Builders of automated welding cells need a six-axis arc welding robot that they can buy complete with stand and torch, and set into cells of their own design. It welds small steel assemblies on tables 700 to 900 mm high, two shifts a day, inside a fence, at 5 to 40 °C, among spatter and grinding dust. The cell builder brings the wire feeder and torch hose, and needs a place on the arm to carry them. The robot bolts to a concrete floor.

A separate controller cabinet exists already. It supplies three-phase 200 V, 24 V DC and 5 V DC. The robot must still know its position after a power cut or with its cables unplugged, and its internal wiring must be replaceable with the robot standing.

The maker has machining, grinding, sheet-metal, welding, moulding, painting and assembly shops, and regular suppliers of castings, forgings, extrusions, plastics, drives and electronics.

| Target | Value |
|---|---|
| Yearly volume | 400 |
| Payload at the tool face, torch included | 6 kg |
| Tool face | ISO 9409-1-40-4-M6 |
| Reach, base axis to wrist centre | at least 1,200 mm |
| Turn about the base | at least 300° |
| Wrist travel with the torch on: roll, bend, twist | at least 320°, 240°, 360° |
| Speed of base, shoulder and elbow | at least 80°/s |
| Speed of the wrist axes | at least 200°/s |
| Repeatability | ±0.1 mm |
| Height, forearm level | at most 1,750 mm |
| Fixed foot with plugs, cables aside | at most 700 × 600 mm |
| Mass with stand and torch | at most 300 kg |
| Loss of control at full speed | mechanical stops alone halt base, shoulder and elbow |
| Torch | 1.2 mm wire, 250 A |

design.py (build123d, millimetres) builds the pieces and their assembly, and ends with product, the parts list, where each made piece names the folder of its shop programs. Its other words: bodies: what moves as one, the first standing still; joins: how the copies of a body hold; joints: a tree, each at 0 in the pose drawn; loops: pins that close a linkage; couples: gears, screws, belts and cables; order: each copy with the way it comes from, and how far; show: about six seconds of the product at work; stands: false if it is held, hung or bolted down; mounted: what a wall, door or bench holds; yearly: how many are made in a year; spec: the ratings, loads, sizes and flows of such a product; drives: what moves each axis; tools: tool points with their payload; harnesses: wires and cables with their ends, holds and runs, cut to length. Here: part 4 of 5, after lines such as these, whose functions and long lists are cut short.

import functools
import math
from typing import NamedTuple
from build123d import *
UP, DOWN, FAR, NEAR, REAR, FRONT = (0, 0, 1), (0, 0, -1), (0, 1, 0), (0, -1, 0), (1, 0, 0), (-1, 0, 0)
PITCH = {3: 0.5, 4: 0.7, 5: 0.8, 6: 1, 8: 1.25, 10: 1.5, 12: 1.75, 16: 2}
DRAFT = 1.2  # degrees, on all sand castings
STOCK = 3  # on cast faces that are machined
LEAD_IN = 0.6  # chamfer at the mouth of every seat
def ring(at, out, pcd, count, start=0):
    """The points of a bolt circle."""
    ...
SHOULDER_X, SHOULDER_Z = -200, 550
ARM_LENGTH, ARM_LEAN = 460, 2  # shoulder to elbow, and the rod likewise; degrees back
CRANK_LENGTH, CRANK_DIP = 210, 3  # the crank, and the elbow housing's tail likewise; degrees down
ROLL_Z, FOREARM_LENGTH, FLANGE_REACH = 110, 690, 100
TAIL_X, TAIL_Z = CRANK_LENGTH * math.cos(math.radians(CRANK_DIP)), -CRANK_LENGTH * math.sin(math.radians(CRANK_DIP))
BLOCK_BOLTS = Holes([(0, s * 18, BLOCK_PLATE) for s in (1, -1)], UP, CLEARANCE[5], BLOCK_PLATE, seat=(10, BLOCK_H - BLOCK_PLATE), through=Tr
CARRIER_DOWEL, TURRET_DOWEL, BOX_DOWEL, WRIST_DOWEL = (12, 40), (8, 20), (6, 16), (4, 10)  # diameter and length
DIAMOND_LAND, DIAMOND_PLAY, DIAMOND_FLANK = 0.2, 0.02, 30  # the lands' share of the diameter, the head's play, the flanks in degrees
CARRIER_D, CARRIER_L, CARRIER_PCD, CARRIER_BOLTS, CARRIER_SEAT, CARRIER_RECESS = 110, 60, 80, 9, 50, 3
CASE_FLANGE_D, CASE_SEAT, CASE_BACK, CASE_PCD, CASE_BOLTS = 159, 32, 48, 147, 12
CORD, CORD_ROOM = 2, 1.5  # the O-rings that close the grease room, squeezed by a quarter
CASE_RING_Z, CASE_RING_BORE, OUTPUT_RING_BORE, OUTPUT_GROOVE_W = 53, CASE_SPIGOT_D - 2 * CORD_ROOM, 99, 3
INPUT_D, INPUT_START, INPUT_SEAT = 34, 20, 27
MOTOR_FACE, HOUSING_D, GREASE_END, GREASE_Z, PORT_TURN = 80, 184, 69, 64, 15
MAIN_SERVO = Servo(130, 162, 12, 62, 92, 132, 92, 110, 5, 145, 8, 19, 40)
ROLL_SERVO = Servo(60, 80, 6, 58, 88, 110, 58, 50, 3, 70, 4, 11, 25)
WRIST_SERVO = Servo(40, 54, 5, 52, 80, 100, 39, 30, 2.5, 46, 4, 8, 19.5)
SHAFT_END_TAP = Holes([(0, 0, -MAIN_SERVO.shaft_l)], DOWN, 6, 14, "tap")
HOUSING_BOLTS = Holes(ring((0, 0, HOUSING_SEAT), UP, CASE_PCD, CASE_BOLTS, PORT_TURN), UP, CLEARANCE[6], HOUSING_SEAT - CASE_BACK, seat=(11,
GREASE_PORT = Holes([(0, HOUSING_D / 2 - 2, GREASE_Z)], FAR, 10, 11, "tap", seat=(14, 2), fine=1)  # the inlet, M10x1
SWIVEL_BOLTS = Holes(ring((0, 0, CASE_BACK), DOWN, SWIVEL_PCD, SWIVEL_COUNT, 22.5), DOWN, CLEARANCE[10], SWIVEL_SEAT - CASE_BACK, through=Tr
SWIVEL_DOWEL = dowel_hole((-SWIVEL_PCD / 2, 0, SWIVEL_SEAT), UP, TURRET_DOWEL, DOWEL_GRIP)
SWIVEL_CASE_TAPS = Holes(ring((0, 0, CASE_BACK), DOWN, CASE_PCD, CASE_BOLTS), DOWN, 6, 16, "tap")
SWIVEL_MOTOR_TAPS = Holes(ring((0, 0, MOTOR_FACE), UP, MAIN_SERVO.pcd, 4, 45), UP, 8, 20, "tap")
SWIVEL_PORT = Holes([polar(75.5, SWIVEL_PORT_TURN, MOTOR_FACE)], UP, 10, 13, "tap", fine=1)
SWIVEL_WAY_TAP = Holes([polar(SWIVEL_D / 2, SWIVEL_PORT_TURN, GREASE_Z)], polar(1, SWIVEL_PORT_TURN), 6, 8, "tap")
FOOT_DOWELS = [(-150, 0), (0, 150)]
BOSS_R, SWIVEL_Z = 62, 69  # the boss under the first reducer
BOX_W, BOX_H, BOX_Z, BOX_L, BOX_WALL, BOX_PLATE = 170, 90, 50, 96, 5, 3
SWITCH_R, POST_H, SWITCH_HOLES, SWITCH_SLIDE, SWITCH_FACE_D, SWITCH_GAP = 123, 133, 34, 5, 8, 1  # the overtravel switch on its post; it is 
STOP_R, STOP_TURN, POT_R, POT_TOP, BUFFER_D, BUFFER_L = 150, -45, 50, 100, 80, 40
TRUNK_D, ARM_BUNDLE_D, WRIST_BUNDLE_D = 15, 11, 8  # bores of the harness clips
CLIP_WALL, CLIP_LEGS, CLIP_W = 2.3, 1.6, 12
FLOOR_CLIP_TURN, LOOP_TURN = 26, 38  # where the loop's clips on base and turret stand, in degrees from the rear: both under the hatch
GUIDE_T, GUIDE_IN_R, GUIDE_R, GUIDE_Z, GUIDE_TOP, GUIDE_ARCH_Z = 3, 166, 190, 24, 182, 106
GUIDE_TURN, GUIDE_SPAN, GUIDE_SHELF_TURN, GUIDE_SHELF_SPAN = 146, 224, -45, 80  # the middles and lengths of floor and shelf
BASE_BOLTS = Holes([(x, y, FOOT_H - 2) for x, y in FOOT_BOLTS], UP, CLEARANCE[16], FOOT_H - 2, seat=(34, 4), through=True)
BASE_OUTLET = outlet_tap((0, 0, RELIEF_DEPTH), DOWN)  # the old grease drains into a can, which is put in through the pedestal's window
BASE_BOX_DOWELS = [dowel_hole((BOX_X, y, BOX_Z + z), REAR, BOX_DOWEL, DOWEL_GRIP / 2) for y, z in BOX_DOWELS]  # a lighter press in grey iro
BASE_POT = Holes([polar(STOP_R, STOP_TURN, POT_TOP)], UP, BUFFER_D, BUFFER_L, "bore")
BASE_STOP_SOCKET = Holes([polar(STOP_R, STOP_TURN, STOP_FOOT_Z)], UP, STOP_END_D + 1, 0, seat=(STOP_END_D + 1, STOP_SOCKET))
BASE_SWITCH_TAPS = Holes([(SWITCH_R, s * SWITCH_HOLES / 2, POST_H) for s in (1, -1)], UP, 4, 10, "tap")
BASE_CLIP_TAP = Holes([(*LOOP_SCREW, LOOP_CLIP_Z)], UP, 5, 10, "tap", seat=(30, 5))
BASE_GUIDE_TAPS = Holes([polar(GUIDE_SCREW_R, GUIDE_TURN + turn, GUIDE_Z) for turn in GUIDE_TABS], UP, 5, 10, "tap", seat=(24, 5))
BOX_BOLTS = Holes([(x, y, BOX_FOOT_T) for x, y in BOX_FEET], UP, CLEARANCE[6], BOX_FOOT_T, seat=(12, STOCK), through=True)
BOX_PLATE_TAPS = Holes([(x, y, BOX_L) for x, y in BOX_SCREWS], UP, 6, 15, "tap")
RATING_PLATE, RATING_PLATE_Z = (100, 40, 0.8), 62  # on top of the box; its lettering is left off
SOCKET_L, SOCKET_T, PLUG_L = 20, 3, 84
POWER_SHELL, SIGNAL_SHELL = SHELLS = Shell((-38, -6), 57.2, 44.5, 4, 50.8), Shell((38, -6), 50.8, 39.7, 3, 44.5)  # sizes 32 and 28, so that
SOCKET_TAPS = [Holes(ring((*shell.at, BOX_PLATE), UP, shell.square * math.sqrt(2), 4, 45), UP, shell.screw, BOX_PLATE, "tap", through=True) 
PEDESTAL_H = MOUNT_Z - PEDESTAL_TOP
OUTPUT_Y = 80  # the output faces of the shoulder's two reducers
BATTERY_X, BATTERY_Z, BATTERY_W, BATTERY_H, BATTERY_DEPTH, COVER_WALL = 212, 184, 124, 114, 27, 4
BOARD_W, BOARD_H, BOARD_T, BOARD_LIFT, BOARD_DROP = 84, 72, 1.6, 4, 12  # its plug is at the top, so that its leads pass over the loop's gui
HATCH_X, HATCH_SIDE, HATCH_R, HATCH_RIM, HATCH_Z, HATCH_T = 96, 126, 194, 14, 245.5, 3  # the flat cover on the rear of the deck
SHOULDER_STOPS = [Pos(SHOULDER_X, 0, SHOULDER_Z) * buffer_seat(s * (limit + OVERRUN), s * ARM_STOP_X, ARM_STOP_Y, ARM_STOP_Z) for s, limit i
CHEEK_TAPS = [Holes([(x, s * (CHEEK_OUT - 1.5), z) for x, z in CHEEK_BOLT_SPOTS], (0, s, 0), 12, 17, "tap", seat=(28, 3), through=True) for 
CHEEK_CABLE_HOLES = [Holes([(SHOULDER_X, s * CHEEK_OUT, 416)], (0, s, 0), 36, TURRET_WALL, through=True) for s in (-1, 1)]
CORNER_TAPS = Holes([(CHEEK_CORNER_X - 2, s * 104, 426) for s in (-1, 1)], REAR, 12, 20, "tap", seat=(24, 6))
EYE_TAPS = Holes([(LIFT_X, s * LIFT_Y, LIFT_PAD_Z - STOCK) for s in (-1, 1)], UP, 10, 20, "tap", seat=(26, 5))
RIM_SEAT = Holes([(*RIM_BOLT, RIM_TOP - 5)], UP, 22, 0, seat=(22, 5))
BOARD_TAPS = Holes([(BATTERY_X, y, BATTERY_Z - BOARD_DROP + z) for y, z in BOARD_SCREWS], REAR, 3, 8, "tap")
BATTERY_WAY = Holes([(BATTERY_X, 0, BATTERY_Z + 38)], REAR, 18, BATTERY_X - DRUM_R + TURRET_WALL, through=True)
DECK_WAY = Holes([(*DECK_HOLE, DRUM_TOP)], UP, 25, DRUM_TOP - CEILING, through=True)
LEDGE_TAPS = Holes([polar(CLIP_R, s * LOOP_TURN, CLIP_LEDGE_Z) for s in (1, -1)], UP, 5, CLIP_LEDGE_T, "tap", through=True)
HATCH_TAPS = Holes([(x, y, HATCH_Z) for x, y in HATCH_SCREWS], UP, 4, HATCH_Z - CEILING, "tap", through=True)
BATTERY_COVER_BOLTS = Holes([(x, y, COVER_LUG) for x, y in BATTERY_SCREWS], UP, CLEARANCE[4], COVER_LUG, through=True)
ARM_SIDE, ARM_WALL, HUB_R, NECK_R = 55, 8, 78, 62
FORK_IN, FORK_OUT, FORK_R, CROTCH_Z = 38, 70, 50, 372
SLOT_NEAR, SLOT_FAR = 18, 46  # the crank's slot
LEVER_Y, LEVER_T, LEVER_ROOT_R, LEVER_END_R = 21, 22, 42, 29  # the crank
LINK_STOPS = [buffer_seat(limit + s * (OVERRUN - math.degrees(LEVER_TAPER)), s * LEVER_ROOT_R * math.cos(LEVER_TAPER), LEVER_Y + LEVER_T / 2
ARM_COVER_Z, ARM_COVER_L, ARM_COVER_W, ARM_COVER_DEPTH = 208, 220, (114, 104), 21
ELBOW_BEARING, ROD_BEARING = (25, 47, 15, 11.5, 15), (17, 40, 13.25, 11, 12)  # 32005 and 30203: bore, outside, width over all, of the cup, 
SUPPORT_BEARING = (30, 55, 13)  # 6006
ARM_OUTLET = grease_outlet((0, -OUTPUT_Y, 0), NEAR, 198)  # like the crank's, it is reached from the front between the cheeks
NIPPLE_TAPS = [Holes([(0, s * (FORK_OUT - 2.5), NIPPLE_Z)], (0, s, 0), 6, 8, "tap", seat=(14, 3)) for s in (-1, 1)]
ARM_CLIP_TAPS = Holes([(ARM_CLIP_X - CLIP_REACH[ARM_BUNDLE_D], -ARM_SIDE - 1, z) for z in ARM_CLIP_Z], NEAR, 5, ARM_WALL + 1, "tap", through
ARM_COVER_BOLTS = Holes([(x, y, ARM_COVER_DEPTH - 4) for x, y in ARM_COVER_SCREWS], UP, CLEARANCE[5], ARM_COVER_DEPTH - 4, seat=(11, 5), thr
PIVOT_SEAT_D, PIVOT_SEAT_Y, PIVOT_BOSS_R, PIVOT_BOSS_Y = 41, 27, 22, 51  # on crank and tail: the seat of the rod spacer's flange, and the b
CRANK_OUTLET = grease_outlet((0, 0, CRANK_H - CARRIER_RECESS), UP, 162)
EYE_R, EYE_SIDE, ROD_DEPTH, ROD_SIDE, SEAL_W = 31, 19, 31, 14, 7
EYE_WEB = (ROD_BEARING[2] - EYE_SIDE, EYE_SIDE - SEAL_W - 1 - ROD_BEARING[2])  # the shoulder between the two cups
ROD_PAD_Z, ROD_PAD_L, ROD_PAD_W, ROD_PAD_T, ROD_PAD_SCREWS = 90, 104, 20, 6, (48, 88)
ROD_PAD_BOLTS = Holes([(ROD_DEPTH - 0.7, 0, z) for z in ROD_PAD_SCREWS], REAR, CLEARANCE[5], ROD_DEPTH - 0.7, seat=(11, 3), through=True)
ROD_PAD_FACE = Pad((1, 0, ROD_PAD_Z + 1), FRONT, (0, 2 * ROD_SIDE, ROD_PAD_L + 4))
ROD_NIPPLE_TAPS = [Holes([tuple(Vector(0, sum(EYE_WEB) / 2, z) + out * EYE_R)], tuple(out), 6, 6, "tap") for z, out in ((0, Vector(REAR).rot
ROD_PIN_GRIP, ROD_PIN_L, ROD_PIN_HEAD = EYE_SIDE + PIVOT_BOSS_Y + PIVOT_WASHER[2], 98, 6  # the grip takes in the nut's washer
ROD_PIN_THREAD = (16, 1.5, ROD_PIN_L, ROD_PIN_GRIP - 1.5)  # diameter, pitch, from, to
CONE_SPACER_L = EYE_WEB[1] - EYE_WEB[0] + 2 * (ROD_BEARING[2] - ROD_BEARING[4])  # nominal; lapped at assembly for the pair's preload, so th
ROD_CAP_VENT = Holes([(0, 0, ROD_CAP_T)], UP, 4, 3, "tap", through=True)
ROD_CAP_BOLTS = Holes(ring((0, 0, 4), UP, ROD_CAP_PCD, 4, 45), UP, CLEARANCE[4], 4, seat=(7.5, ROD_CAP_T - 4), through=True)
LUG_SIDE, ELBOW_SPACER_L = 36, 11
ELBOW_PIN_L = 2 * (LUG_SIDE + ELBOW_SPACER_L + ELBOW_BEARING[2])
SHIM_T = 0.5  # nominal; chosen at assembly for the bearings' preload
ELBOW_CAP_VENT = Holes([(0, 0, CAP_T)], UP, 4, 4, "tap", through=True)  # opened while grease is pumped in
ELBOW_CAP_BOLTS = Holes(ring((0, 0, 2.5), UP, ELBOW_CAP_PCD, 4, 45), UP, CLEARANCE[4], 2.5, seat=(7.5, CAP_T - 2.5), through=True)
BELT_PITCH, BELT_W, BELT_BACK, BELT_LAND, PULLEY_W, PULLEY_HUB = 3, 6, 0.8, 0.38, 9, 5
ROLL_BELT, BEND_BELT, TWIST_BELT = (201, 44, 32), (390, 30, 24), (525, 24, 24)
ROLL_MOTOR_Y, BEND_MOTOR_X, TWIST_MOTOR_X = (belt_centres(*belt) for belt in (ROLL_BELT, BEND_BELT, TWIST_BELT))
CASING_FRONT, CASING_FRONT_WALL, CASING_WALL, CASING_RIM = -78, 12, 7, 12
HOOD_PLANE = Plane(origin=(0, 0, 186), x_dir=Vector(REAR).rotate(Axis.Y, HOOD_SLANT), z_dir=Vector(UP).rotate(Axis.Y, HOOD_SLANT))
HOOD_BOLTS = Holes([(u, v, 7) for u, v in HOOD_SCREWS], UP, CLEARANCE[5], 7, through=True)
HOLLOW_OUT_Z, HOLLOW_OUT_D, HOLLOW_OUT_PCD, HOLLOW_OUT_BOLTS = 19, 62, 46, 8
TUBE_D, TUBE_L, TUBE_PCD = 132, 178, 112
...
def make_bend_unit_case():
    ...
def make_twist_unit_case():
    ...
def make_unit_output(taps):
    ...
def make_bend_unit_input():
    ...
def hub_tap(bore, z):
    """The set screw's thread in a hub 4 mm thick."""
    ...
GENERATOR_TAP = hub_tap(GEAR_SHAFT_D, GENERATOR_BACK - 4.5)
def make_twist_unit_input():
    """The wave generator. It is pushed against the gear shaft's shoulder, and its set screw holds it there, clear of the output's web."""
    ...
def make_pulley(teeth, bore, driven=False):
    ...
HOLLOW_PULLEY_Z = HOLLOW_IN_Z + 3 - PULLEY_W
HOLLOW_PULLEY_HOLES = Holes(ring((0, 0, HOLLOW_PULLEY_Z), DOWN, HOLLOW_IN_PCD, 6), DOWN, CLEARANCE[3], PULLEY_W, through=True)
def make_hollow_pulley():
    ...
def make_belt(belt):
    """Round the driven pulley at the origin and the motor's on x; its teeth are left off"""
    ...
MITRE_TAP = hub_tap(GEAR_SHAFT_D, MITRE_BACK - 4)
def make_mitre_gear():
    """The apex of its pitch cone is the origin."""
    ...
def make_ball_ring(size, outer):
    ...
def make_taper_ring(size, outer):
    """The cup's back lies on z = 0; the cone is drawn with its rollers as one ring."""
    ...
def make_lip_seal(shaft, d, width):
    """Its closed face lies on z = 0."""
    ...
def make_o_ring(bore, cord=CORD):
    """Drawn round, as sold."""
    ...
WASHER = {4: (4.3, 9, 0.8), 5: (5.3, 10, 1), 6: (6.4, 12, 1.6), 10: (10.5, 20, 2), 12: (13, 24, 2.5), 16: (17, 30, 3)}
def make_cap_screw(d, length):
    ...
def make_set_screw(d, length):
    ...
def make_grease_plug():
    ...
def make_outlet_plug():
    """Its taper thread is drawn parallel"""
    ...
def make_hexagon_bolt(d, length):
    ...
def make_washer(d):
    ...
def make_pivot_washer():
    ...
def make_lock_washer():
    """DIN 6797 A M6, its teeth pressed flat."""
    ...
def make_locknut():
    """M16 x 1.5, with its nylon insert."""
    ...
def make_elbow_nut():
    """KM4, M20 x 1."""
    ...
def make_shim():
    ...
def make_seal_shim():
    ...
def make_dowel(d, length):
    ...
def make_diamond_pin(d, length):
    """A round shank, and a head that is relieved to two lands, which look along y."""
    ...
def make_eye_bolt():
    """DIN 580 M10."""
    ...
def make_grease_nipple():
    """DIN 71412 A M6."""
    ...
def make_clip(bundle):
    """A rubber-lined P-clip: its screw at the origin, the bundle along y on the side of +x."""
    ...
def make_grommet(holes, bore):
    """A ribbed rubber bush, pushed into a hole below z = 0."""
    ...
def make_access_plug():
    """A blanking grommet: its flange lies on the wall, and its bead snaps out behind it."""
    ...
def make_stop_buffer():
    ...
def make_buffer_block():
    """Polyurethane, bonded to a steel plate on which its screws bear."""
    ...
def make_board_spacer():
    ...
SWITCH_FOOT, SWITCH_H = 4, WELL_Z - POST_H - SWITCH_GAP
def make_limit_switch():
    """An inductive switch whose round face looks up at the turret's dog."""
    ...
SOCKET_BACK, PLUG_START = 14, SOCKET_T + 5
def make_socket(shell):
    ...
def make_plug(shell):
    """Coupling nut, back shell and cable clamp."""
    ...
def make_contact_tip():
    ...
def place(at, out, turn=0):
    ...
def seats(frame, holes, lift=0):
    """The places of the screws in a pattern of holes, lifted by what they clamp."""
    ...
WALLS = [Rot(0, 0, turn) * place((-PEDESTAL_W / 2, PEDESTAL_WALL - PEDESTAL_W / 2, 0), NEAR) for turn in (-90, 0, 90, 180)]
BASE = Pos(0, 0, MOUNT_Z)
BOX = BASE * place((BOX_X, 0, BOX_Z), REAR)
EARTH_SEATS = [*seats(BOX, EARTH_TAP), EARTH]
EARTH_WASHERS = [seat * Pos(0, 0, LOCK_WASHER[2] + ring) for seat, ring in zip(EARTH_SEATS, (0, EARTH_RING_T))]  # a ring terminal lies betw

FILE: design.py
BOX_TOP = BOX * Pos(0, BOX_H / 2, -STOCK) * Rot(DRAFT, 0, 0) * place((0, 0, RATING_PLATE_Z + STOCK), FAR)
PANEL = BOX * Pos(0, 0, BOX_L)
SOCKETS = [PANEL * Pos(*shell.at, BOX_PLATE) for shell in SHELLS]
SWITCH = BASE * place((SWITCH_R, 0, POST_H), UP, 90)
GUIDE = BASE * place((0, 0, GUIDE_Z), UP, GUIDE_TURN)
BATTERY = BASE * place((BATTERY_X, 0, BATTERY_Z), REAR)
SHOULDER = BASE * Pos(SHOULDER_X, 0, SHOULDER_Z)
ARM = SHOULDER * Rot(0, ARM_LEAN, 0)
ARM_COVER = ARM * place((0, -ARM_SIDE - 1, ARM_COVER_Z), NEAR)
CRANK = SHOULDER * Rot(0, CRANK_DIP, 0)
ROD = SHOULDER * Pos(TAIL_X, 0, TAIL_Z) * Rot(0, ARM_LEAN, 0)
EYES = [ROD, ROD * Pos(0, 0, ARM_LENGTH)]
FORK = ARM * Pos(0, 0, ARM_LENGTH)
ELBOW = Pos(FORK.position)
HOOD = ELBOW * HOOD_PLANE.location
ROLL = ELBOW * place((CASING_FRONT, 0, ROLL_Z), FRONT)
FOREARM = ELBOW * Pos(-FOREARM_LENGTH, 0, ROLL_Z)
FLANGE = FOREARM * Pos(0, 0, -FLANGE_REACH)
TORCH = FLANGE * Pos(TORCH_X, 0, 0)
TORCH_HEAD = TORCH * place(NECK_END, tuple(NECK_WAY))
SIDES = ((-1, NEAR, FAR), (1, FAR, NEAR))  # sign of y, outward, inward

DRIVES = [BASE * Pos(0, 0, SWIVEL_Z), *[SHOULDER * place((0, s * OUTPUT_Y, 0), out) for s, out, _ in SIDES]]
CARRIERS = [DRIVES[0], ARM * place((0, -OUTPUT_Y, 0), NEAR), CRANK * place((0, OUTPUT_Y, 0), FAR)]
HOUSINGS = [drive * Rot(0, 0, PORT_TURN + turn) for drive, turn in zip(DRIVES[1:], (0, 180))]
OUTLETS = [seats(frame, tap, -1.3)[0] for frame, tap in ((BASE, BASE_OUTLET), (ARM, ARM_OUTLET[2]), (CRANK * place((0, LEVER_Y, 0), FAR), CRANK_OUTLET[2]))]
MAIN_MOTORS = [drive * Pos(0, 0, MOTOR_FACE) * Rot(0, 0, turn) for drive, turn in zip(DRIVES, (0, -90, 90))]
ROLL_MOTOR = ELBOW * place((ROLL_MOTOR_X, ROLL_MOTOR_Y, ROLL_Z), REAR, 90)
WRIST_MOTORS = [FOREARM * place((x, s * FOREARM_SIDE, 0), inward) for x, (s, _, inward) in zip((BEND_MOTOR_X, TWIST_MOTOR_X), SIDES)]
MOTOR_PLATES = [motor * Rot(180, 0, 0) for motor in WRIST_MOTORS]
COVERS = [FOREARM * place((0, s * FOREARM_SIDE, 0), out) for s, out, _ in SIDES]
BEND_UNIT = FOREARM * place((0, -BEND_OUT_Y, 0), NEAR)
TWIST_UNIT = FOREARM * Pos(0, 0, -TWIST_OUT_Z)
TRUNNION_AT = FOREARM * place((0, 0, 0), FAR)
GEAR_SHAFTS = [FOREARM * place((0, 0, 0), DOWN), TRUNNION_AT * Rot(0, 0, 180 / MITRE_TEETH)]
BELT_Y, ROLL_BELT_Z = PULLEY_Y + PULLEY_HUB + PULLEY_W / 2, HOLLOW_PULLEY_Z + PULLEY_W / 2
ROLL_PULLEY = ROLL * Pos(ROLL_MOTOR_Y, 0, HOLLOW_PULLEY_Z - PULLEY_HUB) * Rot(0, 0, -90)
BEND_PULLEY = FOREARM * place((0, -PULLEY_Y, 0), NEAR)
TWIST_PULLEY = GEAR_SHAFTS[1] * Pos(0, 0, PULLEY_Y)
WRIST_PULLEYS = [p * Pos(0, 0, PULLEY_Y - FOREARM_SIDE) for p in MOTOR_PLATES]
HUBS = [(ROLL_PULLEY, ROLL_SERVO.shaft_d, PULLEY_HUB / 2), *[(p, GEAR_SHAFT_D, PULLEY_HUB / 2) for p in (BEND_PULLEY, *WRIST_PULLEYS, TWIST_PULLEY)], *[(p, GEAR_SHAFT_D, MITRE_TAP.at[0][2]) for p in GEAR_SHAFTS]]
ELBOW_CAPS = [FORK * place((0, s * FORK_OUT, 0), out) for s, out, _ in SIDES]
ELBOW_BEARINGS = [FORK * place((0, s * ELBOW_PIN_L / 2, 0), inward) for s, _, inward in SIDES]
ROD_BEARINGS = [eye * place((0, y, 0), out) for eye in EYES for y, out in zip(EYE_WEB, (NEAR, FAR))]
ROD_CAPS = [eye * place((0, -EYE_SIDE, 0), NEAR) for eye in EYES]
BUFFERS = [*[BASE * seat for seat in SHOULDER_STOPS], *[ARM * seat for seat in LINK_STOPS]]
WRIST_DOWELS = [p for frame, hole in ((TWIST_UNIT, UNIT_DOWEL), (ROLL, ROLL_SHAFT_DOWELS[1]), (BEND_UNIT, UNIT_DOWEL)) for p in seats(frame, hole, -WRIST_DOWEL[1] / 2)]
TRUNK_CLIPS = [BASE * place(BASE_CLIP_TAP.at[0], UP, FLOOR_CLIP_TURN), BASE * place(LEDGE_TAPS.at[0], UP, LOOP_TURN)]
ARM_CLIPS = [BASE * place(LEDGE_TAPS.at[1], UP, 180 - LOOP_TURN), *seats(ARM, ARM_CLIP_TAPS), ELBOW * place(CASING_CLIP_TAPS[0].at[0], UP, 90)]
WRIST_CLIPS = [ELBOW * place(CASING_CLIP_TAPS[1].at[0], UP, 90), FOREARM * place(FOREARM_CLIP_TAP.at[0], NEAR, -90)]

# Socket cap screws, class 12.9: thread, length and places. These and the set screws go in with medium thread locker.
SCREWS = {
    "Box screw": (6, 20, seats(BOX, BOX_BOLTS)),
    "Connector plate screw": (6, 16, seats(BOX, BOX_PLATE_TAPS, BOX_PLATE)),
    "Power socket screw": (4, 8, seats(PANEL, SOCKET_TAPS[0], SOCKET_T)),
    "Socket screw": (3, 6, seats(PANEL, SOCKET_TAPS[1], SOCKET_T)),
    "Switch screw": (4, 12, seats(BASE, BASE_SWITCH_TAPS, SWITCH_FOOT + WASHER[4][2])),
    "Guide screw": (5, 12, seats(BASE, BASE_GUIDE_TAPS, GUIDE_T + WASHER[5][2])),
    "Case screw": (6, 30, seats(DRIVES[0], SWIVEL_CASE_TAPS, CASE_BACK - CASE_SEAT)),
    "Turret screw": (10, 45, seats(DRIVES[0], SWIVEL_BOLTS)),
    "Carrier screw": (10, 70, [p for carrier in CARRIERS for p in seats(carrier, CARRIER_HOLES)]),
    "Housing screw": (6, 55, [p for housing in HOUSINGS for p in seats(housing, HOUSING_BOLTS)]),
    "Input screw": (6, 25, [p for motor in MAIN_MOTORS for p in seats(motor, SHAFT_END_TAP, MOTOR_FACE - MAIN_SERVO.shaft_l - INPUT_SEAT)]),
    "Main motor screw": (8, 30, [p for drive in DRIVES for p in seats(drive, SWIVEL_MOTOR_TAPS, MAIN_SERVO.flange)]),
    "Board screw": (3, 12, seats(BASE, BOARD_TAPS, BOARD_LIFT + BOARD_T)),
    "Battery cover screw": (4, 12, seats(BATTERY, BATTERY_COVER_BOLTS)),
    "Hatch screw": (4, 10, seats(BASE, HATCH_TAPS, HATCH_T)),
    "Buffer screw": (5, 12, [p for block in BUFFERS for p in seats(block, BLOCK_BOLTS)]),
    "Arm cover screw": (5, 25, seats(ARM_COVER, ARM_COVER_BOLTS)),
    "Elbow cap screw": (4, 12, [p for cap in ELBOW_CAPS for p in seats(cap, ELBOW_CAP_BOLTS)]),
    "Rod cap screw": (4, 12, [p for cap in ROD_CAPS for p in seats(cap, ROD_CAP_BOLTS)]),
    "Pad screw": (5, 35, seats(ROD, ROD_PAD_BOLTS)),
    "Hood screw": (5, 16, seats(HOOD, HOOD_BOLTS)),
    "Drain screw": (6, 8, seats(ELBOW, CASING_DRAINS)),
    "Roll unit screw": (3, 16, seats(ROLL, HOLLOW_HOLES)),
    "Roll pulley screw": (3, 10, seats(ROLL, HOLLOW_PULLEY_HOLES)),
    "Roll shaft screw": (4, 20, seats(ROLL, HOLLOW_OUT_TAPS, ROLL_FLANGE_Z - HOLLOW_OUT_Z)),
    "Roll housing screw": (8, 30, seats(ROLL, ROLL_HOUSING_TAPS, CASING_FRONT_WALL)),
    "Roll motor screw": (4, 16, [ROLL_MOTOR * Pos(p) for p in ring((0, 0, ROLL_SERVO.flange), UP, ROLL_SERVO.pcd, 4, 45)]),
    "Bracket screw": (6, 25, seats(ELBOW, CASING_SHELF_TAPS, BRACKET_T + WASHER[6][2])),
    "Forearm screw": (6, 25, seats(ROLL, ROLL_SHAFT_TAPS, FOREARM_FLANGE)),
    "Wrist motor screw": (4, 10, [p * Pos(0, 0, -PLATE_T - WRIST_SERVO.flange) * Rot(180, 0, 0) for frame in MOTOR_PLATES for p in seats(frame, PLATE_TAPS)]),
    "Plate screw": (5, 14, [p for taps in FOREARM_PLATE_TAPS for p in seats(FOREARM, taps, PLATE_T)]),
    "Forearm cover screw": (4, 12, [p for cover in COVERS for p in seats(cover, FOREARM_COVER_BOLTS)]),
    "Bend unit screw": (3, 12, seats(BEND_UNIT, BEND_HOLES)),
    "Wrist screw": (4, 12, seats(BEND_UNIT, BEND_OUT_TAPS, BEND_OUT_Y - WRIST_WEB_Y)),
    "Trunnion screw": (3, 25, seats(TRUNNION_AT, TRUNNION_BOLTS, RETAINER_T)),
    "Twist unit screw": (3, 25, seats(TWIST_UNIT, TWIST_HOLES)),
    "Flange screw": (4, 14, seats(FLANGE, FLANGE_BOLTS)),
    "Holder screw": (6, 16, seats(FLANGE, HOLDER_BOLTS)),
    "Clamp screw": (6, 30, seats(FLANGE, CLAMP_SCREW)),
    "Clip screw": (5, 10, [clip * Pos(0, 0, CLIP_LEGS) for clip in (*TRUNK_CLIPS, *ARM_CLIPS, *WRIST_CLIPS)]),
}
# Hexagon bolts, each on its washer; those in the cheeks and the rim only close the threads for the shipping brackets
BOLTS = {
    "Foot": (16, 40, seats(BASE, BASE_BOLTS)),
    "Cheek": (12, 20, [p for taps in (*CHEEK_TAPS, CORNER_TAPS) for p in seats(BASE, taps)]),
    "Rim": (10, 16, seats(BASE, RIM_SEAT)),
}


def screws(name):
    d, length, places = SCREWS[name]
    return [p * make_cap_screw(d, length) for p in places]


def bolts(name):
    d, length, places = BOLTS[name]
    return [p * Pos(0, 0, WASHER[d][2]) * make_hexagon_bolt(d, length) for p in places]


def washers(name):
    d, _, places = BOLTS[name]
    return [p * make_washer(d) for p in places]


def each(piece, places):
    return [p * piece for p in places]


if __name__ == "__main__":
    assembly = Compound(children=[
        Location() * make_pedestal_floor(),  # Pedestal floor-1
        *each(make_pedestal_wall(), WALLS[:3]),  # Pedestal wall
        WALLS[3] * make_window_wall(),  # Window wall-1
        Pos(0, 0, PEDESTAL_H) * make_pedestal_top(),  # Pedestal top-1
        *each(make_dowel(12, 24), [BASE * Pos(x, y, -14) for x, y in FOOT_DOWELS]),  # Base dowel
        BASE * make_base(),  # Base-1
        *each(make_dowel(*BOX_DOWEL), [seats(BASE, hole, -BOX_DOWEL[1] / 2)[0] for hole in BASE_BOX_DOWELS]),  # Box dowel
        BOX * make_connector_box(),  # Connector box-1
        BOX_TOP * make_rating_plate(),  # Rating plate-1
        PANEL * make_connector_plate(),  # Connector plate-1
        SOCKETS[0] * make_socket(POWER_SHELL),  # Power socket-1
        SOCKETS[0] * make_plug(POWER_SHELL),  # Power plug-1
        SOCKETS[1] * make_socket(SIGNAL_SHELL),  # Socket-1
        SOCKETS[1] * make_plug(SIGNAL_SHELL),  # Plug-1
        *each(make_stop_pin(), seats(BASE, BASE_STOP_SOCKET)),  # Stop pin
        *each(make_stop_buffer(), seats(BASE, BASE_POT, -BUFFER_L)),  # Stop buffer
        SWITCH * make_limit_switch(),  # Limit switch-1
        GUIDE * make_guide_floor(),  # Guide floor-1
        GUIDE * make_guide_wall(),  # Guide wall-1
        BASE * place((0, 0, GUIDE_TOP - GUIDE_T), UP, GUIDE_SHELF_TURN) * make_guide_shelf(),  # Guide shelf-1
        BASE * make_turret(),  # Turret-1
        DRIVES[0] * make_swivel_flange(),  # Swivel flange-1
        *each(make_diamond_pin(*TURRET_DOWEL), seats(DRIVES[0], SWIVEL_DOWEL, -TURRET_DOWEL[1] / 2)),  # Turret dowel
        BASE * Pos(0, 0, HATCH_Z) * make_hatch_cover(),  # Hatch cover-1
        *each(make_buffer_block(), BUFFERS),  # Buffer block
        *each(make_reducer_case(), DRIVES),  # Reducer case
        *each(make_reducer_carrier(), CARRIERS),  # Reducer carrier
        *each(make_diamond_pin(*CARRIER_DOWEL), [p for carrier in CARRIERS for p in seats(carrier, CARRIER_DOWEL_HOLE, -CARRIER_DOWEL[1] / 2)]),  # Carrier dowel
        *each(make_reducer_input(), [motor * Pos(0, 0, -MOTOR_FACE) for motor in MAIN_MOTORS]),  # Reducer input
        *each(make_o_ring(CASE_RING_BORE), [drive * Pos(0, 0, CASE_RING_Z) for drive in DRIVES]),  # O-ring
        *each(make_o_ring(MAIN_SERVO.spigot_d), [drive * Pos(0, 0, MOTOR_FACE - CORD_ROOM / 2) for drive in DRIVES]),  # Motor O-ring
        *each(make_o_ring(OUTPUT_RING_BORE), [carrier * Pos(0, 0, -CORD_ROOM / 2) for carrier in CARRIERS]),  # Output O-ring
        *each(make_motor_housing(), HOUSINGS),  # Motor housing
        *each(make_grease_plug(), [p for housing in HOUSINGS for p in seats(housing, GREASE_PORT)] + seats(DRIVES[0], SWIVEL_PORT)),  # Grease plug
        *each(make_outlet_plug(), OUTLETS),  # Outlet plug
        *each(make_set_screw(6, 6), [p for frame, taps in ((DRIVES[0], [SWIVEL_WAY_TAP]), (FOREARM, MITRE_PORTS)) for tap in taps for p in seats(frame, tap, -0.5)]),  # Way plug
        *each(make_servo_stator(MAIN_SERVO), MAIN_MOTORS),  # Main stator
        *each(make_servo_rotor(MAIN_SERVO), MAIN_MOTORS),  # Main rotor
        *each(make_servo_brake(MAIN_SERVO), MAIN_MOTORS),  # Main brake
        *each(make_servo_encoder(MAIN_SERVO), MAIN_MOTORS),  # Main encoder
        *each(make_eye_bolt(), seats(BASE, EYE_TAPS)),  # Eye bolt
        *each(make_grommet(CHEEK_CABLE_HOLES[0], WRIST_BUNDLE_D), [p for holes in CHEEK_CABLE_HOLES for p in seats(BASE, holes)]),  # Cheek grommet
        *each(make_grommet(DECK_WAY, ARM_BUNDLE_D), seats(BASE, DECK_WAY)),  # Deck grommet
        *each(make_grommet(BATTERY_WAY, 12), seats(BASE, BATTERY_WAY)),  # Battery grommet
        *each(make_board_spacer(), seats(BASE, BOARD_TAPS)),  # Board spacer
        BATTERY * place((0, -BOARD_DROP, BOARD_LIFT), UP, 180) * make_battery_board(),  # Battery board-1
        BATTERY * make_battery_cover(),  # Battery cover-1
        ARM * make_lower_arm(),  # Lower arm-1
        ARM_COVER * make_arm_cover(),  # Arm cover-1
        *each(make_grease_nipple(), [p for frame, taps in ((ARM, NIPPLE_TAPS), (ROD, ROD_NIPPLE_TAPS)) for tap in taps for p in seats(frame, tap)]),  # Grease nipple
        ARM * place((0, SLOT_NEAR, 0), NEAR) * make_ball_ring(SUPPORT_BEARING, True),  # Support bearing outer ring-1
        ARM * place((0, SLOT_NEAR, 0), NEAR) * make_ball_ring(SUPPORT_BEARING, False),  # Support bearing inner ring-1
        CRANK * place((0, LEVER_Y, 0), FAR) * make_crank(),  # Crank-1
        CRANK * place((0, OUTPUT_Y, 0), NEAR) * make_crank_journal(),  # Crank journal-1
        ROD * make_link_rod(),  # Link rod-1
        ROD * place((ROD_PAD_FACE.at[0], 0, ROD_PAD_Z), FRONT, -90) * make_rod_pad(),  # Rod pad-1

        *each(make_taper_ring(ROD_BEARING, True), ROD_BEARINGS),  # Rod bearing outer ring
        *each(make_taper_ring(ROD_BEARING, False), ROD_BEARINGS),  # Rod bearing inner ring
        *each(make_lip_seal(25, ROD_BEARING[1], SEAL_W), [eye * place((0, EYE_SIDE, 0), NEAR) for eye in EYES]),  # Rod seal
        *each(make_rod_spacer(), [eye * place((0, PIVOT_SEAT_Y, 0), NEAR) for eye in EYES]),  # Rod spacer
        *each(make_cone_spacer(), [eye * place((0, (sum(EYE_WEB) - CONE_SPACER_L) / 2, 0), FAR) for eye in EYES]),  # Cone spacer
        *each(make_rod_pin(), [eye * place((0, -EYE_SIDE, 0), FAR) for eye in EYES]),  # Rod pin
        *each(make_pivot_washer(), [eye * place((0, PIVOT_BOSS_Y, 0), FAR) for eye in EYES]),  # Pivot washer
        *each(make_locknut(), [eye * place((0, ROD_PIN_GRIP - EYE_SIDE, 0), FAR) for eye in EYES]),  # Locknut
        *each(make_rod_cap(), ROD_CAPS),  # Rod cap
        *each(make_taper_ring(ELBOW_BEARING, True), ELBOW_BEARINGS),  # Elbow bearing outer ring
        *each(make_taper_ring(ELBOW_BEARING, False), ELBOW_BEARINGS),  # Elbow bearing inner ring
        *each(make_lip_seal(32, ELBOW_BEARING[1], SEAL_W), [FORK * place((0, s * (FORK_IN + 1), 0), out) for s, out, _ in SIDES]),  # Elbow seal
        *each(make_elbow_spacer(), [FORK * place((0, s * LUG_SIDE, 0), out) for s, out, _ in SIDES]),  # Elbow spacer
        ELBOW_BEARINGS[0] * make_elbow_pin(),  # Elbow pin-1
        ELBOW_BEARINGS[0] * Pos(0, 0, ELBOW_PIN_L) * make_elbow_nut(),  # Elbow nut-1
        *each(make_shim(), [cup * Pos(0, 0, -SHIM_T) for cup in ELBOW_BEARINGS]),  # Shim
        *each(make_elbow_cap(), ELBOW_CAPS),  # Elbow cap
        *each(make_set_screw(4, 4), [p for caps, vent in ((ELBOW_CAPS, ELBOW_CAP_VENT), (ROD_CAPS, ROD_CAP_VENT)) for cap in caps for p in seats(cap, vent, 4 - vent.depth)]),  # Vent screw
        ELBOW * make_elbow_housing(),  # Elbow housing-1
        HOOD * make_hood(),  # Hood-1
        ROLL * make_roll_unit_case(),  # Roll unit case-1
        ROLL * make_roll_unit_output(),  # Roll unit output-1
        ROLL * make_roll_unit_input(),  # Roll unit input-1
        ROLL * make_hollow_pulley(),  # Hollow pulley-1
        ROLL * Pos(0, 0, ROLL_BELT_Z) * make_belt(ROLL_BELT),  # Roll belt-1
        ROLL_PULLEY * make_pulley(ROLL_BELT[2], ROLL_SERVO.shaft_d),  # Roll pulley-1
        ELBOW * Pos(0, ROLL_MOTOR_Y, 0) * make_motor_bracket(),  # Motor bracket-1
        ROLL_MOTOR * make_servo_stator(ROLL_SERVO),  # Roll stator-1
        ROLL_MOTOR * make_servo_rotor(ROLL_SERVO),  # Roll rotor-1
        ROLL_MOTOR * make_servo_brake(ROLL_SERVO),  # Roll brake-1
        ROLL_MOTOR * make_servo_encoder(ROLL_SERVO),  # Roll encoder-1
        ROLL * make_roll_housing(),  # Roll housing-1
        ROLL * make_roll_shaft(),  # Roll shaft-1
        ROLL * make_liner(),  # Liner-1
        ROLL * Pos(0, 0, (HOLLOW_OUT_Z + LINER_COLLAR[0]) / 2) * make_o_ring(*LINER_RING),  # Liner O-ring-1
        ROLL * Pos(0, 0, ROLL_BEARING_Z) * make_ball_ring(ROLL_BEARING, True),  # Roll bearing outer ring-1
        ROLL * Pos(0, 0, ROLL_BEARING_Z) * make_ball_ring(ROLL_BEARING, False),  # Roll bearing inner ring-1
        ROLL * place((0, 0, TUBE_L - 1), DOWN) * make_lip_seal(*ROLL_BEARING[:2], ROLL_SEAL_W),  # Roll seal-1
        FOREARM * make_forearm(),  # Forearm-1
        seats(ROLL, ROLL_SHAFT_DOWELS[0], -WRIST_DOWEL[1] / 2)[0] * make_diamond_pin(*WRIST_DOWEL),  # Roll dowel-1
        *each(make_dowel(*WRIST_DOWEL), WRIST_DOWELS),  # Wrist dowel
        FOREARM * place((WRIST_CROTCH, 0, 0), REAR) * make_access_plug(),  # Access plug-1
        *each(make_forearm_cover(), COVERS),  # Forearm cover
        *each(make_motor_plate(), MOTOR_PLATES),  # Motor plate
        *each(make_servo_stator(WRIST_SERVO), WRIST_MOTORS),  # Wrist stator
        *each(make_servo_rotor(WRIST_SERVO), WRIST_MOTORS),  # Wrist rotor
        *each(make_servo_brake(WRIST_SERVO), WRIST_MOTORS),  # Wrist brake
        *each(make_servo_encoder(WRIST_SERVO), WRIST_MOTORS),  # Wrist encoder
        *each(make_pulley(TWIST_BELT[2], GEAR_SHAFT_D), WRIST_PULLEYS),  # Wrist pulley
        BEND_PULLEY * make_pulley(BEND_BELT[1], GEAR_SHAFT_D, driven=True),  # Bend pulley-1
        TWIST_PULLEY * make_pulley(TWIST_BELT[1], GEAR_SHAFT_D, driven=True),  # Twist pulley-1
        FOREARM * place((0, -BELT_Y, 0), NEAR) * make_belt(BEND_BELT),  # Bend belt-1
        FOREARM * place((0, BELT_Y, 0), FAR) * make_belt(TWIST_BELT),  # Twist belt-1
        BEND_UNIT * make_bend_unit_case(),  # Bend unit case-1
        BEND_UNIT * make_unit_output(BEND_OUT_TAPS),  # Bend unit output-1
        BEND_UNIT * make_bend_unit_input(),  # Bend unit input-1
        FOREARM * make_wrist_body(),  # Wrist body-1
        TRUNNION_AT * make_trunnion(),  # Trunnion-1
        TRUNNION_AT * Pos(0, 0, TRUNNION_END) * make_retainer(),  # Retainer-1
        TRUNNION_AT * Pos(0, 0, sum(TRUNNION_GROOVE[1:]) / 2) * make_o_ring(*TRUNNION_RING),  # Trunnion O-ring-1
        TRUNNION_AT * place((0, 0, GEAR_BEARING_Z[1] - SEAL_SHIM_T), DOWN) * make_lip_seal(*MITRE_SEAL),  # Mitre seal-1
        TRUNNION_AT * Pos(0, 0, GEAR_BEARING_Z[1] - SEAL_SHIM_T) * make_seal_shim(),  # Seal shim-1
        FOREARM * place((0, FOREARM_SIDE, 0), NEAR) * make_ball_ring(TRUNNION_BEARING, True),  # Trunnion bearing outer ring-1
        FOREARM * place((0, FOREARM_SIDE, 0), NEAR) * make_ball_ring(TRUNNION_BEARING, False),  # Trunnion bearing inner ring-1
        *each(make_gear_shaft(), GEAR_SHAFTS),  # Gear shaft
        *each(make_mitre_gear(), GEAR_SHAFTS),  # Mitre gear
        *each(make_ball_ring(GEAR_BEARING, True), [shaft * Pos(0, 0, z) for shaft in GEAR_SHAFTS for z in GEAR_BEARING_Z]),  # Gear bearing outer ring
        *each(make_ball_ring(GEAR_BEARING, False), [shaft * Pos(0, 0, z) for shaft in GEAR_SHAFTS for z in GEAR_BEARING_Z]),  # Gear bearing inner ring
        *each(make_set_screw(3, 5), [hub * place((bore / 2 - SHAFT_FLAT + 5, 0, z), REAR) for hub, bore, z in HUBS]),  # Set screw
        TWIST_UNIT * make_twist_unit_case(),  # Twist unit case-1
        TWIST_UNIT * make_unit_output(TWIST_OUT_TAPS),  # Twist unit output-1
        TWIST_UNIT * make_twist_unit_input(),  # Twist unit input-1
        *each(make_set_screw(3, 4), seats(TWIST_UNIT, GENERATOR_TAP, -SHAFT_FLAT)),  # Generator screw
        FOREARM * Pos(0, 0, NOSE_ZERO_Z + LEAD_IN) * make_lip_seal(FLANGE_D, UNIT_D, SEAL_W),  # Flange seal-1
        FLANGE * make_tool_flange(),  # Tool flange-1
        FLANGE * Pos(-FLANGE_PCD / 2, 0, -7) * make_dowel(FLANGE_PIN_D, 14),  # Flange dowel-1
        FLANGE * make_torch_holder(),  # Torch holder-1
        TORCH * make_insulator(),  # Insulator-1
        TORCH * place((0, KEYWAY.end[1] + 0.2, -CLAMP_T / 2), FAR) * make_dowel(*TORCH_KEY),  # Torch key-1
        TORCH * make_torch_body(),  # Torch body-1
        TORCH * make_torch_neck(),  # Torch neck-1
        TORCH * make_neck_sleeve(),  # Neck sleeve-1
        TORCH * make_neck_jacket(),  # Neck jacket-1
        TORCH * make_wire_liner(),  # Wire liner-1
        TORCH_HEAD * make_tip_holder(),  # Tip holder-1
        TORCH_HEAD * Pos(0, 0, TIP_SEAT) * make_contact_tip(),  # Contact tip-1
        TORCH_HEAD * make_nozzle_bush(),  # Nozzle bush-1
        TORCH_HEAD * make_nozzle(),  # Nozzle-1
        *each(make_clip(TRUNK_D), TRUNK_CLIPS),  # Trunk clip
        *each(make_clip(ARM_BUNDLE_D), ARM_CLIPS),  # Arm clip
        *each(make_clip(WRIST_BUNDLE_D), WRIST_CLIPS),  # Wrist clip
        *screws("Box screw"),  # Box screw
        *screws("Connector plate screw"),  # Connector plate screw
        *screws("Power socket screw"),  # Power socket screw
        *screws("Socket screw"),  # Socket screw
        *each(make_washer(4), seats(BASE, BASE_SWITCH_TAPS, SWITCH_FOOT)),  # Switch washer
        *screws("Switch screw"),  # Switch screw
        *each(make_washer(5), seats(BASE, BASE_GUIDE_TAPS, GUIDE_T)),  # Guide washer
        *screws("Guide screw"),  # Guide screw
        *screws("Case screw"),  # Case screw
        *screws("Turret screw"),  # Turret screw
        *screws("Carrier screw"),  # Carrier screw
        *screws("Housing screw"),  # Housing screw
        *screws("Input screw"),  # Input screw
        *screws("Main motor screw"),  # Main motor screw
        *screws("Board screw"),  # Board screw
        *screws("Battery cover screw"),  # Battery cover screw
        *screws("Hatch screw"),  # Hatch screw
        *screws("Buffer screw"),  # Buffer screw
        *screws("Arm cover screw"),  # Arm cover screw
        *screws("Elbow cap screw"),  # Elbow cap screw
        *screws("Rod cap screw"),  # Rod cap screw
        *screws("Pad screw"),  # Pad screw
        *screws("Hood screw"),  # Hood screw
        *screws("Drain screw"),  # Drain screw
        *screws("Roll unit screw"),  # Roll unit screw
        *screws("Roll pulley screw"),  # Roll pulley screw
        *screws("Roll shaft screw"),  # Roll shaft screw
        *screws("Roll housing screw"),  # Roll housing screw
        *screws("Roll motor screw"),  # Roll motor screw
        *each(make_washer(6), seats(ELBOW, CASING_SHELF_TAPS, BRACKET_T)),  # Bracket washer
        *screws("Bracket screw"),  # Bracket screw
        *screws("Forearm screw"),  # Forearm screw
        *screws("Wrist motor screw"),  # Wrist motor screw
        *screws("Plate screw"),  # Plate screw
        *screws("Forearm cover screw"),  # Forearm cover screw
        *screws("Bend unit screw"),  # Bend unit screw
        *screws("Wrist screw"),  # Wrist screw
        *screws("Trunnion screw"),  # Trunnion screw
        *screws("Twist unit screw"),  # Twist unit screw
        *screws("Flange screw"),  # Flange screw
        *screws("Holder screw"),  # Holder screw
        *screws("Clamp screw"),  # Clamp screw
        *screws("Clip screw"),  # Clip screw
        *washers("Foot"),  # Foot washer
        *bolts("Foot"),  # Foot bolt
        *washers("Cheek"),  # Cheek washer
        *bolts("Cheek"),  # Cheek bolt
        *washers("Rim"),  # Rim washer
        *bolts("Rim"),  # Rim bolt
        *each(make_lock_washer(), EARTH_SEATS),  # Earth lock washer
        *each(make_washer(6), EARTH_WASHERS),  # Earth washer
        *each(make_hexagon_bolt(6, 16), [p * Pos(0, 0, WASHER[6][2]) for p in EARTH_WASHERS]),  # Earth bolt
    ])


# ---- The product

def n(name, *numbers):
    """The names of copies; without numbers, of all screws of that name."""
    return [f"{name}-{k}" for k in numbers or range(1, len(SCREWS[name][2]) + 1)]


def nth(name, k, count):
    """The k-th set of so many copies."""
    return n(name, *range((k - 1) * count + 1, k * count + 1))


def bearing(name, k):
    return [f"{name} bearing outer ring-{k}", f"{name} bearing inner ring-{k}"]


def motor(name, k, rotor=True):
    return [f"{name} {part}-{k}" for part in ("stator", "brake", "encoder", "rotor")[:3 + rotor]]


def unit(name):
    return [f"{name} unit {part}-1" for part in ("case", "output", "input")]


def reducer(k):
    return [f"Reducer {part}-{k}" for part in ("case", "carrier")]


def spot(frame, *point):
    return [round(v, 3) for v in (frame * Pos(*point or (0, 0, 0))).position]


def way(frame, direction=UP):
    return [round(v, 5) for v in (frame * Pos(direction)).position - frame.position]


def put(copies, side=None, travel=0):
    return {"put": [copies] if isinstance(copies, str) else copies, **({"from": list(side), "travel": travel} if side else {})}


def led(copies, *moves):
    return {**put(copies), "path": [list(move) for move in moves]}


def group(name, *steps):
    return {"group": name, "steps": list(steps)}


def drive_in(name, k=1, count=0):
    """Drives a set of screws in along their axis."""
    _, length, places = SCREWS[name]
    count = count or len(places)
    return put(nth(name, k, count), way(places[(k - 1) * count]), length + 4)


def bolt_on(name, *numbers):
    _, length, places = BOLTS[name]
    return [put(n(f"{name} {part}", *numbers), way(places[numbers[0] - 1]), length + 5) for part in ("washer", "bolt")]


def earth_bolt(k, travel):
    return [put(f"Earth {part}-{k}", way(EARTH_SEATS[k - 1]), travel) for part in ("lock washer", "washer", "bolt")]


def clip_on(clip, screw):
    return [led(clip, *HATCH_WAYS[clip]) if clip in HATCH_WAYS else put(clip, way(SCREWS["Clip screw"][2][screw - 1]), 15), drive_in("Clip screw", screw, 1)]


def buffer_on(k):
    return [put(f"Buffer block-{k}", way(BUFFERS[k - 1]), 70), put(nth("Buffer screw", k, 2), way(BUFFERS[k - 1]), 80)]


def threads(*patterns):
    return [{"male": False, "d": h.d, "pitch": h.fine or PITCH[h.d], "from": list(at), "to": list(Vector(at) - Vector(h.out) * h.depth)} for h in patterns for at in h.at]


def thread(male, d, pitch, z0, z1):
    return [{"male": male, "d": d, "pitch": pitch, "from": [0, 0, z0], "to": [0, 0, z1]}]


def bought(name, material, finish, grams, **more):
    return {"bought": name, "material": material, "finish": finish, "grams": grams, **more}


def servo_pieces(name, sold, finish, grams):
    return {f"{name} {part}": bought(f"AC servo motor 200 V {sold}, with shaft seal, 24 V spring brake and absolute encoder", material, "bright steel" if part == "rotor" else finish, g)
            for part, material, g in zip(("stator", "rotor", "brake", "encoder"), ("aluminium", "steel", "steel", "aluminium"), grams)}


def bearing_pieces(name, sold, outer, inner):
    return {f"{name} bearing {part} ring": bought(sold, "bearing steel 100Cr6", "ground steel", grams) for part, grams in (("outer", outer), ("inner", inner))}


def seal_piece(size, grams):
    return bought(f"rotary shaft seal {size}, type A, NBR", "rubber NBR", "black rubber", grams)


def pulley_piece(teeth, bore, flange, grams):
    return bought(f"timing pulley HTD 3M, {teeth} teeth, 6 mm belt, D-bore {bore}, one flange {flange}", "aluminium 6061", "aluminium", grams, threads=threads(hub_tap(bore, PULLEY_HUB / 2)))


def shell_pieces(socket, plug, shell, size, grams):
    return {socket: bought(f"box receptacle MIL-DTL-5015 {size}, 500 V 13 A", "aluminium", "dark grey paint", grams[0], threads=thread(True, shell.d, 1.41, PLUG_START, SOCKET_L)),
            plug: bought(f"straight plug MIL-DTL-5015 {size}, with cable clamp", "aluminium", "nickel", grams[1], threads=thread(False, shell.d, 1.41, PLUG_START, SOCKET_L))}


RED, YELLOW = "#b3202a paint", "#e8bc14 paint"
MADE = {
    ("mild steel S235", YELLOW): ["Pedestal floor", "Pedestal wall", "Window wall", "Pedestal top"],
    ("mild steel S235", RED): ["Connector plate", "Hatch cover", "Rod pad"],
    ("mild steel S235", "zinc steel"): ["Motor plate", "Retainer"],
    ("cast iron", RED): ["Base", "Turret"],
    ("ductile iron", RED): ["Crank"],
    ("aluminium A356", RED): ["Connector box", "Battery cover", "Lower arm", "Arm cover", "Link rod", "Elbow housing", "Hood", "Forearm", "Forearm cover", "Wrist body"],  # the five links are A356-T6
    ("aluminium 6061-T6", RED): ["Motor housing", "Elbow cap", "Rod cap", "Roll housing"],
    ("aluminium 6061-T6", "aluminium"): ["Swivel flange", "Motor bracket", "Torch holder"],
    ("alloy steel 42CrMo4", "bright steel"): ["Stop pin", "Crank journal", "Elbow pin", "Elbow spacer", "Rod pin", "Rod spacer", "Cone spacer", "Roll shaft", "Gear shaft", "Trunnion", "Tool flange"],
    ("acetal (POM)", "white plastic"): ["Liner"],
    ("PP", "white plastic"): ["Guide floor", "Guide wall", "Guide shelf"],
    ("aluminium 5052-H32", "aluminium"): ["Rating plate"],
    ("phenolic laminate", "brown plastic"): ["Insulator"],
    ("brass C360", "brass"): ["Torch body", "Tip holder", "Nozzle"],
    ("copper", "copper"): ["Torch neck"],
    ("brass C260", "brass"): ["Neck jacket"],
    ("FR4", "green"): ["Battery board"],
}
CYCLOIDAL = "cycloidal reducer size 42, 141 to 1, 412 N m, with main bearings, lip seal and keyed input"
ROLL_UNIT_SOLD = "strain wave reducer, hollow unit 20, 80 to 1, 34 N m, bore 21, sealed and greased for life"
BEND_UNIT_SOLD = "strain wave reducer, flanged unit 17 with input shaft and crossed roller bearing, 80 to 1, 22 N m, sealed and greased for life"
TWIST_UNIT_SOLD = "strain wave reducer, flat unit 17 with crossed roller bearing, 50 to 1, 11 N m, greased for life, its wave generator loose, with set screw hub"
PIECES = {
    **{name: {"folder": name.lower().replace(" ", "_"), "material": material, "finish": finish} for (material, finish), names in MADE.items() for name in names},
    **servo_pieces("Main", "800 W 3.8 N m, to 3000 rpm", RED, (3200, 1300, 1100, 400)),
    **servo_pieces("Roll", "200 W 0.64 N m, to 5000 rpm", "black paint", (700, 280, 400, 70)),
    **servo_pieces("Wrist", "100 W 0.32 N m, to 5000 rpm", "black paint", (320, 130, 200, 40)),
    "Reducer case": bought(CYCLOIDAL, "alloy steel", "grey steel", 2500),
    "Reducer carrier": bought(CYCLOIDAL, "alloy steel", "bright steel", 3550),
    "Reducer input": bought(CYCLOIDAL, "alloy steel", "bright steel", 250),
    "Roll unit case": bought(ROLL_UNIT_SOLD, "alloy steel", "grey steel", 938),
    "Roll unit output": bought(ROLL_UNIT_SOLD, "bearing steel", "bright steel", 276, threads=threads(HOLLOW_OUT_TAPS)),
    "Roll unit input": bought(ROLL_UNIT_SOLD, "alloy steel", "bright steel", 120, threads=threads(HOLLOW_IN_TAPS)),
    "Bend unit case": bought(BEND_UNIT_SOLD, "alloy steel", "grey steel", 440),
    "Bend unit output": bought(BEND_UNIT_SOLD, "bearing steel", "bright steel", 180, threads=threads(BEND_OUT_TAPS)),
    "Bend unit input": bought(BEND_UNIT_SOLD, "alloy steel", "bright steel", 50),
    "Twist unit case": bought(TWIST_UNIT_SOLD, "alloy steel", "grey steel", 270),
    "Twist unit output": bought(TWIST_UNIT_SOLD, "bearing steel", "bright steel", 170, threads=threads(TWIST_OUT_TAPS)),
    "Twist unit input": bought(TWIST_UNIT_SOLD, "alloy steel", "bright steel", 20, threads=threads(GENERATOR_TAP)),
    "Hollow pulley": bought(f"timing pulley HTD 3M, {ROLL_BELT[1]} teeth, 6 mm belt, face mounted, one flange", "aluminium 6061", "aluminium", 20),
    "Roll pulley": pulley_piece(ROLL_BELT[2], ROLL_SERVO.shaft_d, "at the hub", 18),
    "Wrist pulley": pulley_piece(TWIST_BELT[2], GEAR_SHAFT_D, "at the hub", 10),
    "Bend pulley": pulley_piece(BEND_BELT[1], GEAR_SHAFT_D, "away from the hub", 16),
    "Twist pulley": pulley_piece(TWIST_BELT[1], GEAR_SHAFT_D, "away from the hub", 10),
    **{f"{name} belt": bought(f"timing belt round-tooth 3 mm, 6 wide, endless, {belt[0]} long, {belt[0] // BELT_PITCH} teeth", "rubber", "black rubber", round(belt[0] / 75), flexible=True)
       for name, belt in (("Roll", ROLL_BELT), ("Bend", BEND_BELT), ("Twist", TWIST_BELT))},
    "Mitre gear": bought("mitre gear module 1, 24 teeth, D-bore 8, case-hardened", "case-hardening steel 16MnCr5", "blackened steel", 22, threads=threads(MITRE_TAP)),
    **bearing_pieces("Support", "ball bearing 6006-2RS C3, 30 x 55 x 13", 80, 40),
    **bearing_pieces("Rod", "taper roller bearing 30203, 17 x 40 x 13.25", 25, 50),
    **bearing_pieces("Elbow", "taper roller bearing 32005, 25 x 47 x 15", 38, 75),
    **bearing_pieces("Roll", "ball bearing 6913-2RS, 65 x 90 x 13", 140, 70),
    **bearing_pieces("Trunnion", "ball bearing 6910-2RS, 50 x 72 x 12", 88, 44),
    **bearing_pieces("Gear", "ball bearing 6001-2RS C3, 12 x 28 x 8", 15, 7),
    "Rod seal": seal_piece("25 x 40 x 7", 8),
    "Elbow seal": seal_piece("32 x 47 x 7", 10),
    "Roll seal": seal_piece("65 x 90 x 10", 35),
    "Flange seal": seal_piece("50 x 62 x 7", 12),
    "Mitre seal": seal_piece("15 x 28 x 7", 6),
    **{name: {"bought": f"ORING {bore:g}x{cord}"} for name, bore, cord in (("O-ring", CASE_RING_BORE, CORD), ("Motor O-ring", MAIN_SERVO.spigot_d, CORD), ("Output O-ring", OUTPUT_RING_BORE, CORD),
                                                                           ("Liner O-ring", *LINER_RING), ("Trunnion O-ring", *TRUNNION_RING))},
    "Seal shim": bought("shim ring 20 x 28 x 1, steel, DIN 988", "steel", "bright steel", 2.4),
    "Shim": bought("shim ring 37 x 47 x 0.5, steel, DIN 988", "steel", "bright steel", 2.6),
    "Elbow nut": bought("slotted round nut KM4, M20x1, DIN 981", "steel", "bright steel", 19, threads=thread(False, 20, 1, 0, 6)),  # with thread locker
    "Access plug": bought("blanking grommet for a 62 mm hole in an 8 mm wall, NBR", "rubber NBR", "black rubber", 18),
    "Cheek grommet": bought("split strain relief bush 36 x 8", "rubber NBR", "black rubber", 11),
    "Deck grommet": bought("split strain relief bush 25 x 11", "rubber NBR", "black rubber", 7),
    "Battery grommet": bought("split cable bush 18 x 12", "rubber NBR", "black rubber", 3),
    "Stop buffer": bought("elastomer spring 80 x 40 for a 25 mm pin, polyurethane 90 Shore A", "TPU", "black rubber", 220),
    "Buffer block": bought("buffer block 60 x 24 x 30, polyurethane 90 Shore A on a steel plate, for two M5", "TPU", "black rubber", 80),
    "Grease plug": bought("screw plug DIN 908 M10x1", "steel", "zinc steel", 7, threads=thread(True, 10, 1, 0, -8)),
    "Outlet plug": bought("taper screw plug DIN906 M10x1, steel, hexagon socket 5", "mild steel S235", "blackened steel", 3.9, threads=thread(True, 10, 1, 0, -8)),
    "Grease nipple": bought("grease nipple DIN 71412 A M6", "steel", "zinc steel", 3, threads=thread(True, 6, 1, 0, -5.5)),
    "Eye bolt": bought("eye bolt DIN 580 M10", "steel", RED, 110, threads=thread(True, 10, 1.5, 0, -17)),
    "Limit switch": bought("inductive limit switch 24 V, two-wire, normally closed, flush face 8 mm, 2 mm range, slotted foot", "PBT", "black plastic", 40),
    **shell_pieces("Power socket", "Power plug", POWER_SHELL, "size 32, 46 contacts", (115, 290)),
    **shell_pieces("Socket", "Plug", SIGNAL_SHELL, "size 28, 37 contacts", (90, 220)),
    "Wire liner": bought("MIG neck liner 4 x 1.6 for 1.2 mm wire, insulated steel coil with nipple, cut to length", "spring steel", "grey steel", 16, flexible=True),
    "Neck sleeve": bought("PTFE sleeving 15.5 x 14.3, cut to length", "PTFE", "white plastic", 8),
    "Nozzle bush": bought("MIG nozzle insulator with skirt, glass phenolic between brass threads M12x1 and M18x1", "phenolic laminate", "#b98a45 plastic", 17),
    "Torch key": {"bought": "ISO2338 5x10"},
    "Contact tip": bought("MIG contact tip M6 for 1.2 mm wire", "copper", "copper", 14, threads=thread(True, 6, 1, 0, -8)),
    "Board spacer": bought("spacer sleeve 6 x 3.2 x 4, nylon", "PA6", "white plastic", 0.1),
    **{f"{name} clip": bought(f"cushioned loop clamp for a harness of {d} mm, band 12 wide, for M5", "zinc steel", "zinc steel", grams) for name, d, grams in (("Trunk", TRUNK_D, 9), ("Arm", ARM_BUNDLE_D, 7), ("Wrist", WRIST_BUNDLE_D, 6))},
    "Base dowel": {"bought": "ISO2338 12x24"},
    **{f"{name} dowel": bought(f"hardened diamond dowel pin {d} m6 x {length}, steel, relieved head {d - DIAMOND_PLAY:g}", "bearing steel 100Cr6", "ground steel", grams)
       for name, (d, length), grams in (("Carrier", CARRIER_DOWEL, 28), ("Turret", TURRET_DOWEL, 6.3), ("Roll", WRIST_DOWEL, 0.8))},
    "Wrist dowel": bought("hardened dowel pin 4 m6 x 10, steel, ISO 8734", "bearing steel 100Cr6", "ground steel", 1),
    "Pivot washer": bought("thick washer 17.5 x 40 x 6, hardened steel", "steel", "zinc steel", 48),
    "Bracket washer": {"bought": "ISO7089 M6"},
    "Guide washer": {"bought": "ISO7089 M5"},
    "Switch washer": {"bought": "ISO7089 M4"},
    "Vent screw": {"bought": "ISO4026 M4x4"},  # set in thread sealant
    "Flange dowel": {"bought": "ISO2338 6x14"},
    "Locknut": bought("hexagon locknut M16x1.5, full height, class 10, with nylon insert", "steel", "zinc steel", 41, threads=thread(False, 16, 1.5, 0, 14.8)),
    "Box dowel": {"bought": "ISO2338 6x16"},
    "Earth washer": {"bought": "ISO7089 M6"},
    "Earth lock washer": bought("toothed lock washer M6, DIN 6797 A, 6.4 x 11 x 0.7", "zinc steel", "zinc steel", 0.22),
    "Earth bolt": {"bought": "ISO4017 M6x16"},
    "Set screw": {"bought": "ISO4026 M3x5"},
    "Generator screw": {"bought": "ISO4026 M3x4"},
    "Way plug": {"bought": "ISO4026 M6x6"},  # set in thread sealant
    **{name: {"bought": f"ISO4762 M{d}x{length}"} for name, (d, length, _) in SCREWS.items()},
    **{f"{name} bolt": {"bought": f"ISO4017 M{d}x{length}"} for name, (d, length, _) in BOLTS.items()},
    **{f"{name} washer": {"bought": f"ISO7089 M{d}"} for name, (d, _, _) in BOLTS.items()},
}
PIECES["Main rotor"]["threads"] = threads(SHAFT_END_TAP)
PIECES["Rod pin"]["threads"] = thread(True, *ROD_PIN_THREAD)
PIECES["Torch neck"]["threads"] = [*thread(True, *NECK_THREAD, NECK.start, NECK_SLEEVE.start),
                                   {**thread(True, *NECK_THREAD, 0, 0)[0], "from": list(NECK_END), "to": list(NECK_END - NECK_WAY * NECK_THREAD_L)}]
PIECES["Torch body"]["threads"] = thread(False, *NECK_THREAD, TORCH_BOTTOM, NECK.start - THREAD_RELIEF) + threads(HOSE_TAP)
PIECES["Tip holder"]["threads"] = thread(False, *NECK_THREAD, -NECK_SOCKET, -THREAD_RELIEF) + thread(True, *HOLDER_THREAD, THREAD_END, NOZZLE_START + THREAD_RELIEF) + threads(TIP_TAP)

PIECES["Nozzle bush"]["threads"] = thread(False, *HOLDER_THREAD, NOZZLE_START, BUSH_END) + thread(True, *NOZZLE_THREAD, BUSH_END, NOZZLE_SEAT + THREAD_RELIEF)
PIECES["Nozzle"]["threads"] = thread(False, *NOZZLE_THREAD, NOZZLE_SEAT, THREAD_END)

BODIES = {
    "base": ["Base-1"],
    "turret": ["Turret-1", "Swivel flange-1", *n("Reducer case", 1, 2, 3), *n("O-ring", 1, 2, 3), *n("Motor housing", 1, 2), *[c for k in (1, 2, 3) for c in motor("Main", k, False)],
               *n("Motor O-ring", 1, 2, 3), *n("Grease plug", 1, 2, 3), "Way plug-1", "Battery grommet-1", "Turret dowel-1", "Hatch cover-1", *n("Hatch screw"), *n("Buffer block", 1, 2), *nth("Buffer screw", 1, 4),
               *n("Eye bolt", 1, 2), *n("Cheek grommet", 1, 2), "Deck grommet-1", *nth("Board spacer", 1, 4), "Battery board-1", "Battery cover-1", "Trunk clip-2", "Arm clip-1", *n("Clip screw", 2, 3),
               *n("Case screw"), *n("Turret screw"), *n("Housing screw"), *n("Main motor screw"), *n("Board screw"), *n("Battery cover screw"),
               *nth("Cheek bolt", 1, 10), *nth("Cheek washer", 1, 10), "Rim bolt-1", "Rim washer-1"],
    "lower arm": ["Lower arm-1", "Reducer carrier-2", *nth("Carrier screw", 2, CARRIER_BOLTS), "Carrier dowel-2", "Arm cover-1", *n("Arm cover screw"), *n("Grease nipple", 1, 2), "Support bearing outer ring-1", *n("Elbow bearing outer ring", 1, 2),
                  "Output O-ring-2", *n("Shim", 1, 2), *n("Elbow seal", 1, 2), *n("Elbow cap", 1, 2), *n("Elbow cap screw"), *n("Arm clip", 2, 3), *n("Clip screw", 4, 5), *n("Vent screw", 1, 2),
                  *n("Buffer block", 3, 4), *nth("Buffer screw", 2, 4), "Outlet plug-2"],
    "crank": ["Crank-1", "Reducer carrier-3", *nth("Carrier screw", 3, CARRIER_BOLTS), "Carrier dowel-3", "Crank journal-1", "Support bearing inner ring-1", "Rod pin-1", "Rod spacer-1", "Locknut-1",
              "Pivot washer-1", "Output O-ring-3", "Cone spacer-1", *n("Rod bearing inner ring", 1, 2), "Outlet plug-3"],
